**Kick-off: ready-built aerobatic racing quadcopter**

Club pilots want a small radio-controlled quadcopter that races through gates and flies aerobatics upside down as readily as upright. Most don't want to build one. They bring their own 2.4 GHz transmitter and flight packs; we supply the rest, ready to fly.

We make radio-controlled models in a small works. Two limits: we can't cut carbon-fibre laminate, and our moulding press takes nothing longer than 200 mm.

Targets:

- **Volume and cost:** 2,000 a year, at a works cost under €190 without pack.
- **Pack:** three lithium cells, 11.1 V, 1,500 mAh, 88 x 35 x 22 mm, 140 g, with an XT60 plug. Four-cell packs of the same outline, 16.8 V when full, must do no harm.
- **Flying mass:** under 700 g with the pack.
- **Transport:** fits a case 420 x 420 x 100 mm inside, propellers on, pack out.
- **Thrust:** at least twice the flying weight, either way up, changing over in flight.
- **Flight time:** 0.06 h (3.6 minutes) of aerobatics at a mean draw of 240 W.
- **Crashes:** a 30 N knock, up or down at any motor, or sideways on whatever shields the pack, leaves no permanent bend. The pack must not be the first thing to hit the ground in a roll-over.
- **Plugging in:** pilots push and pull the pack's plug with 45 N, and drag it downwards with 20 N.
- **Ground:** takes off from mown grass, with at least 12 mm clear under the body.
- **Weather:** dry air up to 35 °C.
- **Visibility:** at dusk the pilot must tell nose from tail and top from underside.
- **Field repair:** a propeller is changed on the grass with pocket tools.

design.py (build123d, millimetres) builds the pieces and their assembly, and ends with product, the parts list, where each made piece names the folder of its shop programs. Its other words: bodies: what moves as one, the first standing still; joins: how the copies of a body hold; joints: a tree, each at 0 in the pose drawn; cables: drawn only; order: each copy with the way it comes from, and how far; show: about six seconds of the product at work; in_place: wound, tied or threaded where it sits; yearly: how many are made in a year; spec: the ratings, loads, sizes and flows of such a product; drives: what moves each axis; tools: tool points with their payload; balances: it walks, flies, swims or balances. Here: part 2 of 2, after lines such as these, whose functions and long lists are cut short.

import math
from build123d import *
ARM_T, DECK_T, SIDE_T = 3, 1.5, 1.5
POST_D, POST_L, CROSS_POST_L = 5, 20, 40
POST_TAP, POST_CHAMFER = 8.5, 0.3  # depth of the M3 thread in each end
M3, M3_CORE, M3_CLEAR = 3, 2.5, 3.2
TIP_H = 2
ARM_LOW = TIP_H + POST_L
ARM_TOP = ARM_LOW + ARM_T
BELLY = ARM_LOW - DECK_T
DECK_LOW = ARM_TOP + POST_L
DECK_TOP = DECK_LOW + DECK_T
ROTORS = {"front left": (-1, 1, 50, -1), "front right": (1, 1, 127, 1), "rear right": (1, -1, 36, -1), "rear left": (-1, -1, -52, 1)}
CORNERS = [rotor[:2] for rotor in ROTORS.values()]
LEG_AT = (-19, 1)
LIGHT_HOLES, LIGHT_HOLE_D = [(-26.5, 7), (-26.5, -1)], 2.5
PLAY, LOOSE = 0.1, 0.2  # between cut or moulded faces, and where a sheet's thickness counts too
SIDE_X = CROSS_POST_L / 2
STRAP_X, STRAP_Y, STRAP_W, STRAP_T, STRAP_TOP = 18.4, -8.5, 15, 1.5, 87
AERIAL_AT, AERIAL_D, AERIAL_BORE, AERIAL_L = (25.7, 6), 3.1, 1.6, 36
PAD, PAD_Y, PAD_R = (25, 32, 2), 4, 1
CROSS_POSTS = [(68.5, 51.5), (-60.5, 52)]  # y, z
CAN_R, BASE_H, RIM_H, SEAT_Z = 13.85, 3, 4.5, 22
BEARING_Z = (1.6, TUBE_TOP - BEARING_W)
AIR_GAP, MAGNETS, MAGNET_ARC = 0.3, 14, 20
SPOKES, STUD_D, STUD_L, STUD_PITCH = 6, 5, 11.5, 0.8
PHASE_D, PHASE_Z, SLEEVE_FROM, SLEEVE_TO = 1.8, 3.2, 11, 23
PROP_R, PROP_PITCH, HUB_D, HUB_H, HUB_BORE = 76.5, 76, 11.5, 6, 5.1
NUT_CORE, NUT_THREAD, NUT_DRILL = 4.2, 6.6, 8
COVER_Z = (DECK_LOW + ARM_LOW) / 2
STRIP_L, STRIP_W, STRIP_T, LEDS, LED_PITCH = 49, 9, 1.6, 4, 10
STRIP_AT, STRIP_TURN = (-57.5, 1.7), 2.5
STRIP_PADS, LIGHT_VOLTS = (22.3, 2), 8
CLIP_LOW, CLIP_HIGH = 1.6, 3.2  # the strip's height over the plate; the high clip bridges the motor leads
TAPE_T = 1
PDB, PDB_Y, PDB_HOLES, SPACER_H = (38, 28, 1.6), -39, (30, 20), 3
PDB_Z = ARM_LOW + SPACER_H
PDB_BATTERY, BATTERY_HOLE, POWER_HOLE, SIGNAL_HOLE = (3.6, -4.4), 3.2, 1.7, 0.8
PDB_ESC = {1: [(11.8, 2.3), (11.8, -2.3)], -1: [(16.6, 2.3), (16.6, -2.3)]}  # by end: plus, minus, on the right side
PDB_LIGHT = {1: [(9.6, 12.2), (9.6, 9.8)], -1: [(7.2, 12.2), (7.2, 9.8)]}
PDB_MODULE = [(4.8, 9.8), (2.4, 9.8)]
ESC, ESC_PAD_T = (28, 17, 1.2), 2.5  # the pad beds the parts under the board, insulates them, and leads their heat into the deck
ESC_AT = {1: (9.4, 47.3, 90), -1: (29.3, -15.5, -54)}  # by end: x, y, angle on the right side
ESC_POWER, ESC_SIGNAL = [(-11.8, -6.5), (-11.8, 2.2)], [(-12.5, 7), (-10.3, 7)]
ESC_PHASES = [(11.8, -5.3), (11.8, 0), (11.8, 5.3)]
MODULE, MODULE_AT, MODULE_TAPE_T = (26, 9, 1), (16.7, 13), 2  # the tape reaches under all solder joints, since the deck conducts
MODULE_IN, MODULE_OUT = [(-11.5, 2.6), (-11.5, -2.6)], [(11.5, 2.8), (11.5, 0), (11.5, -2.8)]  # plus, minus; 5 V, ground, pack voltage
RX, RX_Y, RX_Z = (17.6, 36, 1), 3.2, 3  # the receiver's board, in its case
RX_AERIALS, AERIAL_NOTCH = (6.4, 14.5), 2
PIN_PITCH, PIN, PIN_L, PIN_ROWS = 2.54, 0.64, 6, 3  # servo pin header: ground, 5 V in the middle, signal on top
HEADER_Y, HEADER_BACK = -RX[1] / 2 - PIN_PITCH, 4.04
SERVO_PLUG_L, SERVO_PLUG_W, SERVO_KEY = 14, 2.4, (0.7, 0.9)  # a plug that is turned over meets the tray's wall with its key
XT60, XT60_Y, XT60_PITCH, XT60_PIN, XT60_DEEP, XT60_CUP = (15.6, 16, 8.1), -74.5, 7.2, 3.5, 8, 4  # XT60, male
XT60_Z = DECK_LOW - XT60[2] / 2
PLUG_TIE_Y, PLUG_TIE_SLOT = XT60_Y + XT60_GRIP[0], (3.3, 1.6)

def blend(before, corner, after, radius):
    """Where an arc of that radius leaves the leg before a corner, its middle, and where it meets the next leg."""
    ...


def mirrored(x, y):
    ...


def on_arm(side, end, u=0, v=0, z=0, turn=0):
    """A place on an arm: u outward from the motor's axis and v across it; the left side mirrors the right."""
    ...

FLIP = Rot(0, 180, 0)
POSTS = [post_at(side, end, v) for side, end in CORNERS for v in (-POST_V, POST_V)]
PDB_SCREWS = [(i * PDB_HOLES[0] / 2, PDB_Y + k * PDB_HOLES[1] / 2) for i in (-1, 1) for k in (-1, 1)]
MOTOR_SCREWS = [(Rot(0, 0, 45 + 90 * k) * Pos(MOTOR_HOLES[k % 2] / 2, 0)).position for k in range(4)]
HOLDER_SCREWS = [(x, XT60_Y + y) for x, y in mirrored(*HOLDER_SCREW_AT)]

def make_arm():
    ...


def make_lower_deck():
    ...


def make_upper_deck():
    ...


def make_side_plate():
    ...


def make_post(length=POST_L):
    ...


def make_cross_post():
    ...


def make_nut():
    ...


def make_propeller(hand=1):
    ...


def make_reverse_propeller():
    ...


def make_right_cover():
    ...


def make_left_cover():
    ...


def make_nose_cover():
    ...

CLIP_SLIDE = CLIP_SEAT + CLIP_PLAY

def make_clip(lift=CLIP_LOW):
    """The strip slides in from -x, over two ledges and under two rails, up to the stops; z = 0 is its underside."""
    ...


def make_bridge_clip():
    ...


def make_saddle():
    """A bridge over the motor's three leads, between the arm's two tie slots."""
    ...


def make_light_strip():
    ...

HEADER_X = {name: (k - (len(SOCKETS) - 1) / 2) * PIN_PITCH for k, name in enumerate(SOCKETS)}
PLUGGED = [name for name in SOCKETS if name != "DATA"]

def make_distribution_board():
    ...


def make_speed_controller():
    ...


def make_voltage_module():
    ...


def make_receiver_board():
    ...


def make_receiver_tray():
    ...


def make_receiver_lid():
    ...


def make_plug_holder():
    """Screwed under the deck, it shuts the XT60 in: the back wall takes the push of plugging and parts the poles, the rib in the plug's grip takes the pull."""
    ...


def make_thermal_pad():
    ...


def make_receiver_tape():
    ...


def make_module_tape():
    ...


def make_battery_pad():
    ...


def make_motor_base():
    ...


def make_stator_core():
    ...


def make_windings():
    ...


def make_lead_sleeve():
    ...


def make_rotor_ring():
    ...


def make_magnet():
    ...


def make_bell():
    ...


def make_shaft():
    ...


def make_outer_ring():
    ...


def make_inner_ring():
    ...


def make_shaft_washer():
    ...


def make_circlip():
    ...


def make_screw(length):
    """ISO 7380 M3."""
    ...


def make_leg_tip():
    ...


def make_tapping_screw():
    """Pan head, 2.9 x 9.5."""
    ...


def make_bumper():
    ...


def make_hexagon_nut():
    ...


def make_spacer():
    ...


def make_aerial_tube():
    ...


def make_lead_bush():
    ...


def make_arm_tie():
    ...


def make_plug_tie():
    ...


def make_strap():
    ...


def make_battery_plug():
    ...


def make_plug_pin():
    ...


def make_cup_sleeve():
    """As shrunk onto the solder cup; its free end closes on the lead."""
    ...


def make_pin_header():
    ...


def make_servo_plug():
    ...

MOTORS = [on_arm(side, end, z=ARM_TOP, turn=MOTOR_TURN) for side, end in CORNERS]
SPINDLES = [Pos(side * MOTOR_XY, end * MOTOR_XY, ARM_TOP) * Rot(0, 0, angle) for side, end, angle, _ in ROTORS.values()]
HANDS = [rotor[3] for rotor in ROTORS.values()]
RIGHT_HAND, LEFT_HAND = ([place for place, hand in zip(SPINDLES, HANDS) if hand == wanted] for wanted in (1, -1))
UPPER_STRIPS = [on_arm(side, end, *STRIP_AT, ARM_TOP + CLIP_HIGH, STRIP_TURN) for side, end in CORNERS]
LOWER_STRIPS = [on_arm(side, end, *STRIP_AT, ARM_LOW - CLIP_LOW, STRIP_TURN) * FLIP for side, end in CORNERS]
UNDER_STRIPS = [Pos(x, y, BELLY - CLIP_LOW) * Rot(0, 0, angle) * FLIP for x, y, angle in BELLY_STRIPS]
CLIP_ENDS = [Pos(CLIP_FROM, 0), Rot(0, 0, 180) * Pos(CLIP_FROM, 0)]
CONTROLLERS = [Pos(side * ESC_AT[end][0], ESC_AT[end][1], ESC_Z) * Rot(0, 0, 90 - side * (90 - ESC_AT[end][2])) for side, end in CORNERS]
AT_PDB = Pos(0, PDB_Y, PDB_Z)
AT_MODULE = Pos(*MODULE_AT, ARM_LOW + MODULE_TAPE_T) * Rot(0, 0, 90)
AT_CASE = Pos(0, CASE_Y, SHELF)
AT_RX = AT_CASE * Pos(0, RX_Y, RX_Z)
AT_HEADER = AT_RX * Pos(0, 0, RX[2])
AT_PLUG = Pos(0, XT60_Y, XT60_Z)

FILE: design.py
PLUG_PINS = [AT_PLUG * Pos(x, y) * Rot(-90, 0, 0) for x, y in mirrored(XT60_PITCH / 2, 0)]

if __name__ == "__main__":
    arm, side_plate, post, cross_post, nut = make_arm(), make_side_plate(), make_post(), make_cross_post(), make_nut()
    short_screw, screw, long_screw, leg_tip, hexagon_nut, spacer = make_screw(6), make_screw(8), make_screw(10), make_leg_tip(), make_hexagon_nut(), make_spacer()
    propeller, reverse_propeller = make_propeller(), make_reverse_propeller()
    base, core, windings, lead_sleeve = make_motor_base(), make_stator_core(), make_windings(), make_lead_sleeve()
    rotor_ring, magnet, bell, shaft = make_rotor_ring(), make_magnet(), make_bell(), make_shaft()
    outer_ring, inner_ring, washer, circlip = make_outer_ring(), make_inner_ring(), make_shaft_washer(), make_circlip()
    strip, clip, bridge_clip, saddle, bumper, arm_tie = make_light_strip(), make_clip(), make_bridge_clip(), make_saddle(), make_bumper(), make_arm_tie()
    controller, thermal_pad, cup_sleeve, tapping_screw = make_speed_controller(), make_thermal_pad(), make_cup_sleeve(), make_tapping_screw()
    servo_plug, plug_pin, aerial_tube, lead_bush = make_servo_plug(), make_plug_pin(), make_aerial_tube(), make_lead_bush()
    assembly = Compound(children=[
        Pos(0, 0, BELLY) * make_lower_deck(),  # Lower deck-1
        Pos(0, 0, DECK_LOW) * make_upper_deck(),  # Upper deck-1
        *[on_arm(side, end, z=ARM_LOW if side > 0 else ARM_TOP) * Rot(90 - 90 * side, 0, 0) * arm for side, end in CORNERS],  # Arm
        *[Plane.YZ.offset(x).location * side_plate for x in (-SIDE_X - SIDE_T, SIDE_X)],  # Side plate
        *[Pos(x, y, ARM_TOP) * post for x, y in POSTS],  # Post
        *[on_arm(side, end, *LEG_AT, TIP_H) * post for side, end in CORNERS],  # Leg
        *[on_arm(side, end, *LEG_AT, TIP_H) * FLIP * leg_tip for side, end in CORNERS],  # Leg tip
        *[Pos(-SIDE_X, y, z) * Rot(0, 90, 0) * cross_post for y, z in CROSS_POSTS],  # Cross post
        *[Pos(x, y, BELLY) * FLIP * long_screw for x, y in POSTS],  # Arm screw with thread lock
        *[on_arm(side, end, *LEG_AT, ARM_TOP) * long_screw for side, end in CORNERS],  # Leg screw with thread lock
        *[Pos(x, y, DECK_TOP) * screw for x, y in POSTS],  # Deck screw with thread lock
        *[Pos(side * (SIDE_X + SIDE_T), y, z) * Rot(0, side * 90, 0) * screw for side in (-1, 1) for y, z in CROSS_POSTS],  # Side screw with thread lock
        *[place * Pos(at.X, at.Y, -ARM_T) * FLIP * short_screw for place in MOTORS for at in MOTOR_SCREWS],  # Motor screw with thread lock
        Pos(0, 0, COVER_Z) * make_right_cover(),  # Right cover-1
        Pos(0, 0, COVER_Z) * make_left_cover(),  # Left cover-1
        Pos(0, 0, COVER_Z) * make_nose_cover(),  # Nose cover-1
        *[place * base for place in MOTORS],  # Motor base
        *[place * core for place in MOTORS],  # Motor stator
        *[place * windings for place in MOTORS],  # Motor windings
        *[place * lead_sleeve for place in MOTORS],  # Motor lead sleeve
        *[place * Pos(0, 0, z) * outer_ring for place in MOTORS for z in BEARING_Z],  # Motor bearing outer ring
        *[place * Pos(0, 0, z) * inner_ring for place in SPINDLES for z in BEARING_Z],  # Motor bearing inner ring
        *[place * shaft for place in SPINDLES],  # Motor shaft
        *[place * washer for place in SPINDLES],  # Motor shaft washer
        *[place * circlip for place in SPINDLES],  # Motor circlip
        *[place * rotor_ring for place in SPINDLES],  # Motor rotor ring
        *[place * Rot(0, 0, k * 360 / MAGNETS) * magnet for place in SPINDLES for k in range(MAGNETS)],  # Motor magnet
        *[place * bell for place in SPINDLES],  # Motor bell
        *[place * Pos(0, 0, SEAT_Z) * propeller for place in RIGHT_HAND],  # Propeller CCW
        *[place * Pos(0, 0, SEAT_Z) * reverse_propeller for place in LEFT_HAND],  # Propeller CW
        *[place * Pos(0, 0, SEAT_Z + HUB_H) * nut for place in RIGHT_HAND],  # Right-hand nut
        *[place * Pos(0, 0, SEAT_Z + HUB_H) * nut for place in LEFT_HAND],  # Left-hand nut
        *[place * strip for place in UPPER_STRIPS[:2] + LOWER_STRIPS[:2]],  # White light strip
        *[place * strip for place in UPPER_STRIPS[2:] + LOWER_STRIPS[2:] + UNDER_STRIPS],  # Red light strip
        *[place * end * bridge_clip for place in UPPER_STRIPS for end in CLIP_ENDS],  # Bridge clip
        *[place * end * clip for place in LOWER_STRIPS + UNDER_STRIPS for end in CLIP_ENDS],  # Light clip
        *[place * Pos(0, 0, -CLIP_HIGH) * saddle for place in UPPER_STRIPS],  # Strip saddle
        *[on_arm(side, end, *STRIP_AT, ARM_LOW) * bumper for side, end in CORNERS],  # Strip bumper
        *[on_arm(side, end, *STRIP_AT, 0, STRIP_TURN) * Rot(0, 0, 90 + 90 * side * end) * arm_tie for side, end in CORNERS],  # Arm cable tie
        *[on_arm(side, end, *hole) * lead_bush for side, end in CORNERS for hole in LIGHT_HOLES],  # Lead bush
        AT_PDB * make_distribution_board(),  # Distribution board-1
        *[Pos(x, y, ARM_LOW) * spacer for x, y in PDB_SCREWS],  # Board spacer
        *[Pos(x, y, BELLY) * FLIP * long_screw for x, y in PDB_SCREWS],  # Board screw with thread lock
        *[Pos(x, y, PDB_Z + PDB[2]) * hexagon_nut for x, y in PDB_SCREWS],  # Board nut
        *[place * controller for place in CONTROLLERS],  # Speed controller
        *[place * Pos(0, 0, -ESC_PAD_T) * thermal_pad for place in CONTROLLERS],  # Thermal pad
        AT_MODULE * make_voltage_module(),  # Voltage module-1
        AT_MODULE * Pos(0, 0, -MODULE_TAPE_T) * make_module_tape(),  # Module tape-1
        AT_CASE * Pos(0, 0, -TAPE_T) * make_receiver_tape(),  # Receiver tape-1
        AT_CASE * make_receiver_tray(),  # Receiver tray-1
        AT_CASE * make_receiver_lid(),  # Receiver lid-1
        AT_RX * make_receiver_board(),  # Receiver and flight controller board-1
        AT_HEADER * make_pin_header(),  # Pin header-1
        *[AT_HEADER * Pos(HEADER_X[name], HEADER_Y) * servo_plug for name in PLUGGED],  # Servo plug
        *[Pos(x, y, DECK_LOW) * aerial_tube for x, y in mirrored(*AERIAL_AT)],  # Aerial tube
        AT_PLUG * make_battery_plug(),  # Battery plug-1
        *[place * plug_pin for place in PLUG_PINS],  # Battery plug pin
        *[place * cup_sleeve for place in PLUG_PINS],  # Shrink sleeve
        AT_PLUG * make_plug_holder(),  # Plug holder-1
        *[Pos(x, y, DECK_TOP) * tapping_screw for x, y in HOLDER_SCREWS],  # Holder screw
        Pos(0, PLUG_TIE_Y) * Rot(0, 0, 90) * make_plug_tie(),  # Plug cable tie-1
        Pos(0, STRAP_Y) * make_strap(),  # Battery strap-1
        Pos(0, PAD_Y, DECK_TOP) * make_battery_pad(),  # Battery pad-1
    ])


# ================================================================ leads
def spot(place, x, y, z):
    return (place * Pos(x, y, z)).position


def lead(d, colour, *corners, bend=3.3):
    """A silicone lead through corners, which it rounds at so many diameters."""
    points, through = [Vector(corner) for corner in corners], []
    stop = lambda at, way: through.append(["frame", [round(c, 2) for c in at], [round(c, 3) for c in way.normalized()]])
    stop(points[0], points[1] - points[0])
    for before, corner, after in zip(points, points[1:], points[2:]):
        if (corner - before).get_angle(after - corner) > 0.5:
            start, middle, end = blend(before, corner, after, bend * d)
            if (start - Vector(through[-1][1])).dot(corner - before) > 0.3 * (corner - before).length:
                stop(start, corner - before)
            stop(end, after - corner)
    if (points[-1] - Vector(through[-1][1])).dot(points[-1] - points[-2]) < 0.3 * (points[-1] - points[-2]).length:
        through.pop()
    stop(points[-1], points[-1] - points[-2])
    return {"d": d, "finish": f"{colour} rubber", "through": through}


def arch(d, colour, start, end, z):
    """From one board's hole up to height z, across, and down into another's."""
    return lead(d, colour, start, (start.X, start.Y, z), (end.X, end.Y, z), end)


BATTERY_WIRE, POWER_WIRE, THIN_WIRE, COAX = 3.4, 2, 0.9, 0.9
POLES = ("red", "black")
pdb_pad = lambda side, at: spot(AT_PDB, side * at[0], at[1], PDB[2])
plug_pole = lambda socket, row: spot(AT_HEADER, HEADER_X[socket], HEADER_Y - SERVO_PLUG_L, (row + 0.5) * PIN_PITCH)
strip_pad = lambda place, end, y, out=0: spot(place, end * (STRIP_PADS[0] + out), y, STRIP_T + THIN_WIRE / 2 + PLAY)


def battery_leads():
    for side, colour in zip((1, -1), POLES):
        cup, hole = spot(AT_PLUG, side * XT60_PITCH / 2, XT60[1] + XT60_CUP, 0), pdb_pad(side, PDB_BATTERY)
        yield lead(BATTERY_WIRE, colour, cup, (hole.X, hole.Y, cup.Z), hole, bend=3.2)


def controller_leads(k):
    (side, end), place = CORNERS[k], CONTROLLERS[k]
    for pole, colour in enumerate(POLES):
        yield arch(POWER_WIRE, colour, pdb_pad(side, PDB_ESC[end][pole]), spot(place, *ESC_POWER[pole], ESC[2]), (40.3 if end > 0 else 34) + 2.1 * pole)
    socket = {(-1, -1): "OUT1", (-1, 1): "OUT2", (1, 1): "OUT3", (1, -1): "OUT4"}[side, end]
    for pole, (row, colour) in enumerate(((2, "orange"), (0, "black"))):
        plug, hole = plug_pole(socket, row), spot(place, *ESC_SIGNAL[pole], ESC[2])
        back, z = plug.Y - 3.2, plug.Z + 2.3 * pole + (0 if end > 0 else -2.2 + 0.6 * pole)
        past = [(side * 12.7, back, z), (side * 12.7, 29.5 + 3.5 * side + 6 * pole, z)] if end > 0 else [(side * 15, back, z)]
        yield lead(THIN_WIRE, colour, plug, (plug.X, back, plug.Z), *past, (hole.X, hole.Y, z), hole)


def motor_leads(k):
    (side, end), strip = CORNERS[k], UPPER_STRIPS[k]
    low = PHASE_D / 2 + PLAY - CLIP_HIGH
    for phase in range(3):
        lane = -end * (phase - 1) * PHASE_D
        hole = spot(CONTROLLERS[k], *ESC_PHASES[phase], ESC[2] + PHASE_D / 2 + PLAY)
        behind = 1 + side * (phase - 1)  # in the nose each lead passes behind the holes that lie further out
        past = [(side * (ESC_AT[end][0] + 4), hole.Y - 2.6 * behind, hole.Z + 3.1)] if end > 0 and behind else []
        yield lead(PHASE_D, "black", hole, *past, spot(strip, -38, lane, low + 0.5), spot(strip, -30, lane, low), spot(strip, 27.5, lane, low),
                   spot(MOTORS[k], -SLEEVE_TO - 1.8, lane, PHASE_Z), spot(MOTORS[k], 2 - SLEEVE_FROM, lane, PHASE_Z))


def light_leads(k):
    """On the arms both leads are black; the plus lead has a white stripe."""
    (side, end), upper, lower = CORNERS[k], UPPER_STRIPS[k], LOWER_STRIPS[k]
    for pole, way in enumerate((1, -1)):
        y, hole, z = way * STRIP_PADS[1], pdb_pad(side, PDB_LIGHT[end][pole]), 36.4 if end > 0 else 37.8 + pole
        past = [(side * (x + pole), y, z) for x, y in ((15, -20), (17.6, 10), (17.6, 40 - 3 * side * way))] if end > 0 else [(side * 28, -23 - pole, z)]
        yield lead(THIN_WIRE, "black", hole, (hole.X, hole.Y, z), *past, strip_pad(upper, -1, y, 16), strip_pad(upper, -1, y))
        turn = on_arm(side, end, *LIGHT_HOLES[way * side < 0]).position
        top, bottom = strip_pad(upper, 1, y, 4.9), strip_pad(lower, -1, y, 4.9)
        yield lead(THIN_WIRE, "black", strip_pad(upper, 1, y), top, (turn.X, turn.Y, top.Z), (turn.X, turn.Y, bottom.Z), bottom, strip_pad(lower, -1, y))
        if k < len(UNDER_STRIPS):
            belly = UNDER_STRIPS[k]
            yield lead(THIN_WIRE, POLES[pole], strip_pad(lower, 1, y), strip_pad(lower, 1, y, 9), strip_pad(belly, -1, y, 9), strip_pad(belly, -1, y))


def receiver_leads():
    for pole, colour in enumerate(POLES):
        start, hole, z = pdb_pad(1, PDB_MODULE[pole]), spot(AT_MODULE, *MODULE_IN[pole], MODULE[2]), 34.3 + pole
        yield lead(THIN_WIRE, colour, start, (start.X, start.Y, z), (12, -19, z), (hole.X, hole.Y, z), hole)
    for k, (colour, row) in enumerate((("red", 1), ("black", 0), ("orange", 2))):
        plug, hole = plug_pole("SENSE", row), spot(AT_MODULE, *MODULE_OUT[k], MODULE[2])
        back, z = plug.Y - 3.2 - 1.1 * (2 - row), 37.8
        yield lead(THIN_WIRE, colour, plug, (plug.X, back, plug.Z), (plug.X + 2.3 * k, back, z), (hole.X, 0, z), (hole.X, hole.Y, z), hole)
    for side in (-1, 1):
        feed, (x, y) = spot(AT_RX, side * RX_AERIALS[0], RX_AERIALS[1], RX[2] + AERIAL_NOTCH / 2), AERIAL_AT
        yield lead(COAX, "black", feed, (side * 14.6, feed.Y, feed.Z), (side * 20, 14, 32), (side * x, y, 37), (side * x, y, DECK_LOW + AERIAL_L + 2))


# ================================================================ product
def copies(name, *numbers):
    return [f"{name}-{n}" for n in numbers]


def share(name, k, each=1):
    """The k-th corner's copies of a piece."""
    return copies(name, *range(k * each + 1, (k + 1) * each + 1))


def all_of(name, count):
    return share(name, 0, count)


def put(names, way=(0, 0, 1), travel=40):
    return {"put": names, "from": [round(c, 4) for c in way], "travel": travel}


def stator_parts(k):
    return [copy for name, each in (("Motor base", 1), ("Motor stator", 1), ("Motor windings", 1), ("Motor lead sleeve", 1), ("Motor bearing outer ring", 2)) for copy in share(name, k, each)]


def rotor_parts(k):
    return [copy for name, each in (("Motor bell", 1), ("Motor rotor ring", 1), ("Motor magnet", MAGNETS), ("Motor shaft", 1), ("Motor shaft washer", 1), ("Motor circlip", 1),
                                    ("Motor bearing inner ring", 2)) for copy in share(name, k, each)]


def along(place, way=1):
    return tuple(spot(place, way, 0, 0) - place.position)


PROPELLERS = ["Propeller CW-1", "Propeller CCW-1", "Propeller CW-2", "Propeller CCW-2"]
NUTS = ["Left-hand nut-1", "Right-hand nut-1", "Left-hand nut-2", "Right-hand nut-2"]
ARMS = all_of("Arm", 4)
# strip, its place, its two clips, the plate that they are stuck to
LIGHTS = [*zip(copies("White light strip", 1, 2) + copies("Red light strip", 1, 2), UPPER_STRIPS, [share("Bridge clip", k, 2) for k in range(4)], ARMS),
          *zip(copies("White light strip", 3, 4) + copies("Red light strip", 3, 4, 5, 6, 7), LOWER_STRIPS + UNDER_STRIPS, [share("Light clip", k, 2) for k in range(7)], ARMS + ["Lower deck-1"] * 3)]
BELOW = (0, 0, -1)
RECEIVER = "Receiver and flight controller board-1"
MOTOR = "brushless outrunner motor 2209 (Ultra 2809), 2300 KV, 11.1 V 20 A, M5 stud in both hands"
PLATE = {"material": "aluminium 7075-T6", "finish": "#2b2c2e anodised"}
RED_METAL = {"material": "aluminium 6061-T6", "finish": "#c81e3c anodised"}
BLACK_ABS = {"material": "ABS", "finish": "#26272a plastic"}
RED_NYLON = {"material": "PA6-GF30", "finish": "#fa5552 plastic"}
BLACK_NYLON = {**RED_NYLON, "finish": "#26272a plastic"}
BOARD = {"material": "FR4", "finish": "black plastic"}
TAPE = {"material": "foam", "finish": "dark grey foam"}  # double-sided adhesive foam tape
TIE = {"bought": "cable tie 2.5 x 100, nylon, 80 N", "material": "PA6", "finish": "black plastic", "flexible": True, "grams": 0.2}
thread = lambda male, d, pitch, start, end: {"male": male, "d": d, "pitch": pitch, "from": list(start), "to": list(end)}
post_threads = lambda length: [thread(False, M3, 0.5, (0, 0, 0), (0, 0, POST_TAP)), thread(False, M3, 0.5, (0, 0, length), (0, 0, length - POST_TAP))]
button_screw = lambda length: {"bought": f"ISO7380 M3x{length}", "finish": "blackened steel"}
motor_part = lambda material, finish, grams, **more: {"bought": MOTOR, "material": material, "finish": finish, "grams": grams, **more}
spin = lambda turns: {name: hand * 360 * count for name, hand, count in zip(ROTORS, HANDS, turns)}

product = {
    "name": "Racing quadcopter",
    "yearly": 2000,
    "pieces": {
        "Lower deck": {"folder": "lower_deck", **PLATE},
        "Upper deck": {"folder": "upper_deck", **PLATE},
        "Arm": {"folder": "arm", **PLATE},
        "Side plate": {"folder": "side_plate", **PLATE},
        "Post": {"folder": "post", **RED_METAL, "threads": post_threads(POST_L)},
        "Leg": {"folder": "post", **RED_METAL, "threads": post_threads(POST_L)},
        "Cross post": {"folder": "cross_post", **RED_METAL, "threads": post_threads(CROSS_POST_L)},
        "Right cover": {"folder": "right_cover", **BLACK_ABS},
        "Left cover": {"folder": "left_cover", **BLACK_ABS},
        "Nose cover": {"folder": "nose_cover", **BLACK_ABS},
        "Propeller CCW": {"folder": "propeller_ccw", **RED_NYLON},
        "Propeller CW": {"folder": "propeller_cw", **RED_NYLON},
        "Right-hand nut": {"folder": "right_hand_nut", **RED_METAL, "finish": "black anodised", "threads": [thread(False, STUD_D, STUD_PITCH, (0, 0, 0), (0, 0, NUT_THREAD))]},
        "Left-hand nut": {"folder": "left_hand_nut", **RED_METAL, "threads": [thread(False, STUD_D, STUD_PITCH, (0, 0, 0), (0, 0, NUT_THREAD))]},  # tapped left-handed, which the list can't say
        "White light strip": {"folder": "white_light_strip", **BOARD},
        "Red light strip": {"folder": "red_light_strip", **BOARD},
        "Bridge clip": {"folder": "bridge_clip", **BLACK_ABS},
        "Light clip": {"folder": "light_clip", **BLACK_ABS},
        "Strip saddle": {"folder": "strip_saddle", **BLACK_ABS},
        "Plug holder": {"folder": "plug_holder", **BLACK_NYLON},
        "Distribution board": {"folder": "distribution_board", **BOARD},
        "Speed controller": {"folder": "speed_controller", **BOARD},
        "Voltage module": {"folder": "voltage_module", **BOARD},
        "Receiver and flight controller board": {"folder": "receiver_board", **BOARD},
        "Receiver tray": {"folder": "receiver_tray", **BLACK_ABS},
        "Receiver lid": {"folder": "receiver_lid", **BLACK_ABS},
        "Module tape": {"folder": "module_tape", **TAPE},
        "Receiver tape": {"folder": "receiver_tape", **TAPE},
        "Battery pad": {"folder": "battery_pad", "material": "felt", "finish": "#161616 felt"},
        "Motor base": motor_part("aluminium 6061", "black anodised", 4.3, threads=[thread(False, M3, 0.5, at, (at.X, at.Y, BASE_H)) for at in MOTOR_SCREWS]),
        "Motor stator": motor_part("electrical steel", "steel", 11.4),
        "Motor windings": motor_part("copper", "copper", 6.5),
        "Motor lead sleeve": motor_part("polyolefin", "black rubber", 0.1),
        "Motor bearing outer ring": motor_part("bearing steel", "steel", 0.45),
        "Motor bearing inner ring": motor_part("bearing steel", "steel", 0.2),
        "Motor shaft": motor_part("steel", "steel", 1.2),
        "Motor shaft washer": motor_part("brass", "brass", 0.02),
        "Motor circlip": motor_part("spring steel", "blackened steel", 0.09),
        "Motor rotor ring": motor_part("steel", "black paint", 8),
        "Motor magnet": motor_part("neodymium", "nickel", 0.44),
        "Motor bell": motor_part("aluminium 7075", "black anodised", 3.6, threads=[thread(True, STUD_D, STUD_PITCH, (0, 0, SEAT_Z + STUD_L), (0, 0, SEAT_Z + 2))]),  # the two clockwise motors' studs are left-handed
        "Arm screw with thread lock": button_screw(10),
        "Leg screw with thread lock": button_screw(10),
        "Board screw with thread lock": button_screw(10),
        "Deck screw with thread lock": button_screw(8),
        "Side screw with thread lock": button_screw(8),
        "Motor screw with thread lock": button_screw(6),
        "Holder screw": {"bought": "TAPPING 2.9x9.5", "finish": "blackened steel"},
        "Board nut": {"bought": "ISO4032 M3", "finish": "blackened steel"},
        "Board spacer": {"bought": "round spacer M3 x 3, bore 3.2, outside 6, nylon", "material": "PA6", "finish": "black plastic", "grams": 0.07},
        "Leg tip": {"bought": "nylon pan head screw M3 x 6", "material": "PA6", "finish": "white plastic", "grams": 0.1, "threads": [thread(True, M3, 0.5, (0, 0, 0), (0, 0, -6))]},
        "Lead bush": {"bought": "silicone sleeving 2.6 x 1.2, cut to 3", "material": "silicone", "finish": "black rubber", "grams": 0.02},
        "Arm cable tie": TIE,
        "Plug cable tie": TIE,
        "Strip bumper": {"bought": "FOOT 8x1.6", "finish": "black rubber"},
        "Thermal pad": {"bought": "thermal pad 28 x 17 x 2.5, 2 W/mK, insulating, adhesive on both faces", "material": "filled acrylic foam", "finish": "dark grey rubber", "grams": 2},
        "Shrink sleeve": {"bought": "heat-shrink sleeve 4.8, 2:1, cut to 6", "material": "polyolefin", "finish": "black rubber", "grams": 0.03},
        "Pin header": {"bought": "pin header 3 x 6, 2.54 pitch, right angle", "material": "PBT and brass", "finish": "black plastic", "grams": 1.4},
        "Servo plug": {"bought": "servo plug, J type with key, 3 poles, 2.54 pitch", "material": "PBT and brass", "finish": "black plastic", "grams": 0.45},
        "Aerial tube": {"bought": "aerial tube 3.1 x 1.6 x 36, flanged foot", "material": "PA6", "finish": "black plastic", "grams": 0.25},
        "Battery plug": {"bought": "XT60 battery connector, male, 11.1 to 16.8 V, 60 A", "material": "PA6", "finish": "#f0b432 plastic", "grams": 1.4},
        "Battery plug pin": {"bought": "XT60 battery connector, male, 11.1 to 16.8 V, 60 A", "material": "brass", "finish": "brass", "grams": 1.1},
        "Battery strap": {"bought": "hook-and-loop battery strap 15 x 180", "material": "fabric", "finish": "#e0303c fabric", "grams": 2.5},
    },
    "bodies": {"frame": ["Lower deck-1"], **{f"{name} rotor": [*rotor_parts(k), PROPELLERS[k], NUTS[k]] for k, name in enumerate(ROTORS)}},
    "joints": [{"name": name, "type": "hinge", "on": "frame", "moves": f"{name} rotor", "at": list(place.position), "axis": [0, 0, 1]} for name, place in zip(ROTORS, SPINDLES)],
    # 4.15 mN m/A at the controllers' 14 A; the speed is without load, 2300 rpm/V at 11.1 V
    "drives": [{"joint": name, "by": [f"Motor stator-{k + 1}", f"Motor rotor ring-{k + 1}"], "rated": 0.058, "peak": 0.058, "speed": 153000} for k, name in enumerate(ROTORS)],
    "tools": [{"on": "Battery pad-1", "at": [0, PAD_Y, DECK_TOP + PAD[2]], "payload_kg": 0.14}],  # the flight battery, which is sold apart
    "balances": True,
    "joins": [
        *[[clip, plate, "glue"] for _, _, clips, plate in LIGHTS for clip in clips],  # transfer adhesive, which peels off to change a strip
        *[[f"Arm cable tie-{k % 4 + 1}", LIGHTS[k][0], "tie"] for k in range(8)],
        *[[f"{name}-{k + 1}", arm, "glue"] for name in ("Strip saddle", "Strip bumper") for k, arm in enumerate(ARMS)],
        *[[f"Thermal pad-{n}", other, "glue"] for n in range(1, 5) for other in ("Lower deck-1", f"Speed controller-{n}")],
        *[[cover, post, "snap"] for cover, posts in (("Right cover-1", (3, 6)), ("Left cover-1", (1, 8)), ("Nose cover-1", (2, 4))) for post in copies("Post", *posts)],
        ["Module tape-1", "Lower deck-1", "glue"], ["Voltage module-1", "Module tape-1", "glue"],
        ["Receiver tape-1", "Lower deck-1", "glue"], ["Receiver tray-1", "Receiver tape-1", "glue"], [RECEIVER, "Receiver tray-1", "glue"], ["Receiver lid-1", "Receiver tray-1", "snap"],
        ["Pin header-1", RECEIVER, "solder"], *[[plug, "Pin header-1", "press"] for plug in all_of("Servo plug", len(PLUGGED))],  # held by sprung contacts
        *[[bush, arm, "press"] for k, arm in enumerate(ARMS) for bush in share("Lead bush", k, 2)],
        *[[tube, "Upper deck-1", "glue"] for tube in all_of("Aerial tube", 2)],
        *[[f"Shrink sleeve-{n}", f"Battery plug pin-{n}", "press"] for n in (1, 2)],  # shrunk on by heat
        ["Plug cable tie-1", "Plug holder-1", "tie"], ["Plug cable tie-1", "Upper deck-1", "tie"],
        ["Battery strap-1", "Upper deck-1", "tie"],  # threaded through two slots and closed on itself
        ["Battery pad-1", "Upper deck-1", "glue"],
    ],
    # Pack rail: 11.1 to 16.8 V, 21.6 A in the mean and 57 A at most, from the XT60 by 14 AWG to the distribution board. The XT60 bears 60 A.
    #   Each speed controller takes up to 14 A from it by two 18 AWG leads, and drives its motor by three 20 AWG leads; it brakes and senses the rotor through them.
    #   It reads its current on a 1 milliohm shunt and cuts the duty back to hold motor and pack to 14 A, on four cells and with a blocked propeller too.
    #   Its gates have a 12 V regulator of their own; the surge diode clamps at 29 V, under all that lies on the rail: transistors and regulators 30 V, capacitors 35.
    #   As on such craft, no fuse lies in the motors' way; the receiver reports link and pack voltage back to the transmitter, which sounds the warning.
    # 8 V rail: 0.5 A for the lights from a converter behind a resettable fuse: board, upper strip, through the arm, lower strip, belly strip.
    # 5 V rail: 0.2 A from the voltage module, behind a fuse of its own, to the receiver, with a third lead for the pack's voltage.
    # At 14 A a controller loses 3.5 W, which its thermal pad (3 K/W) leads into the lower deck and the arms in the propellers' wash: it rises 28 K, and bears that for good.
    # The receiver holds the gyros, takes two aerials, and sends each controller its throttle by a signal and a ground lead. Its SET key and light, for binding, lie behind the left cover.
    # After plugging in, the flight controller keeps all four motors stopped until the transmitter's cut switch is thrown from stop to run.
    # That switch and the loss of signal stop the motors; pulling the XT60 isolates the craft. Beyond these rules the chips' firmware is no part of this design.
    "cables": [*battery_leads(), *receiver_leads(), *[cable for k in range(4) for leads in (controller_leads, motor_leads, light_leads) for cable in leads(k)]],
    "order": [
        # a fixture holds the lower deck's twelve screws up by their heads, and they locate the arms and the board
        put(["Lower deck-1"]), put(all_of("Arm screw with thread lock", 8) + all_of("Board screw with thread lock", 4), BELOW),
        *[step for k, arm in enumerate(ARMS) for step in (
            {"group": f"arm {k + 1}", "steps": [put([arm]), put(share("Lead bush", k, 2)), put(share("Leg screw with thread lock", k)), put(share("Leg", k), BELOW), put(share("Leg tip", k), BELOW),
                                                put(stator_parts(k) + rotor_parts(k)), put(share("Motor screw with thread lock", k, 4), BELOW)]}, put([f"@arm {k + 1}"]))],
        put(all_of("Post", 8)), put(all_of("Board spacer", 4)),

        # the board comes with all its leads soldered in; their other ends are soldered from above while the deck is open
        put(["Distribution board-1"]), put(all_of("Board nut", 4)),
        put([*all_of("Thermal pad", 4), "Module tape-1", "Receiver tape-1"]), put(["Voltage module-1", *all_of("Speed controller", 4)]),
        {"group": "receiver board", "steps": [put([RECEIVER]), put(["Pin header-1"])]},
        {"group": "receiver", "steps": [put(["Receiver tray-1"]), put(["@receiver board"]), put(["Receiver lid-1"]), *[put([plug], (0, -1, 0)) for plug in all_of("Servo plug", len(PLUGGED))]]},
        put(["@receiver"]), put(all_of("Strip saddle", 4)), put(all_of("Strip bumper", 4), BELOW),
        # a lower strip and its belly strip are wired aside and go on together, with their two jumpers pushed up through the arm
        *[{"group": f"light {k + 1}", "steps": [put([strip]), put(clips[1:], along(place, -1), 15), *[put(clips[:1], along(place), 15)] * (k >= len(ARMS))]}
          for k, (strip, place, clips, _) in enumerate(LIGHTS)],
        *[put([f"@light {n + 1}" for n in range(k, len(LIGHTS), len(ARMS))], BELOW) for k in range(len(ARMS), 2 * len(ARMS))],
        # an upper strip's outer clip slides on after the jumpers are soldered to it
        *[step for k, (_, place, clips, _) in enumerate(LIGHTS[:len(ARMS)]) for step in (
            put([f"@light {k + 1}"]), {"put": clips[:1], "path": [[round(CLIP_SLIDE * c, 4) for c in along(place)], [0, 0, 40]]})],
        {"put": all_of("Arm cable tie", 4), "in_place": "tied"},
        # the plug stays on its short leads, and the upper deck comes and goes without it; the aerials are pushed up their tubes from the open sides
        {"group": "plug", "steps": [put(["Battery plug-1", *all_of("Battery plug pin", 2)]), put(all_of("Shrink sleeve", 2), (0, 1, 0), 10), put(["Plug holder-1"], BELOW)]}, put(["@plug"]),
        {"group": "top", "steps": [put(["Upper deck-1"]), put(["Battery pad-1"]), put(all_of("Aerial tube", 2), BELOW, 45), {"put": ["Battery strap-1"], "in_place": "threaded"}]},
        put(["@top"]), put(all_of("Deck screw with thread lock", 8) + all_of("Holder screw", 2)), {"put": ["Plug cable tie-1"], "in_place": "tied"},
        *[{"put": [f"Side plate-{n}"], "path": [[side * 1.7, 0, 0], [0, 6, 0], [0, 0, 50]]} for n, side in ((1, -1), (2, 1))],
        put(all_of("Cross post", 2)), put(copies("Side screw with thread lock", 1, 2), (-1, 0, 0), 12), put(copies("Side screw with thread lock", 3, 4), (1, 0, 0), 12),
        put(["Right cover-1"], (1, 0, 0), 20), put(["Left cover-1"], (-1, 0, 0), 20), put(["Nose cover-1"], (0, 1, 0), 20),
        put(PROPELLERS), put(NUTS),  # 0.6 N m on a nut holds its propeller against eight times the motor's torque, either way
    ],
    "show": [{"light": True, "seconds": 0.5}, {"move": spin((2, 2, 2, 2)), "seconds": 1.5}, {"move": spin((4, 4, 6, 6)), "seconds": 1.2, "steady": True},
             {"move": spin((8, 6, 10, 8)), "seconds": 1.2, "steady": True}, {"move": spin((3, 1, 5, 3)), "seconds": 1.8}],
    # 460 g is the maker's figure without a battery; aluminium in place of carbon adds about 50 g to it
    "spec": {"grams": 460, "volts": 11.1, "watts": 240, "run_hours": 0.06,
             "loads": [*[{"on": "Battery plug-1", "newtons": 45, "way": [0, way, 0]} for way in (1, -1)],  # plugging and pulling
                       {"on": "Battery plug-1", "newtons": 20, "way": list(BELOW), "at": [0, XT60_Y, XT60_Z]},
                       {"on": "Motor base-1", "newtons": 7, "way": [0, 0, 1]}]},  # a propeller's full thrust
}
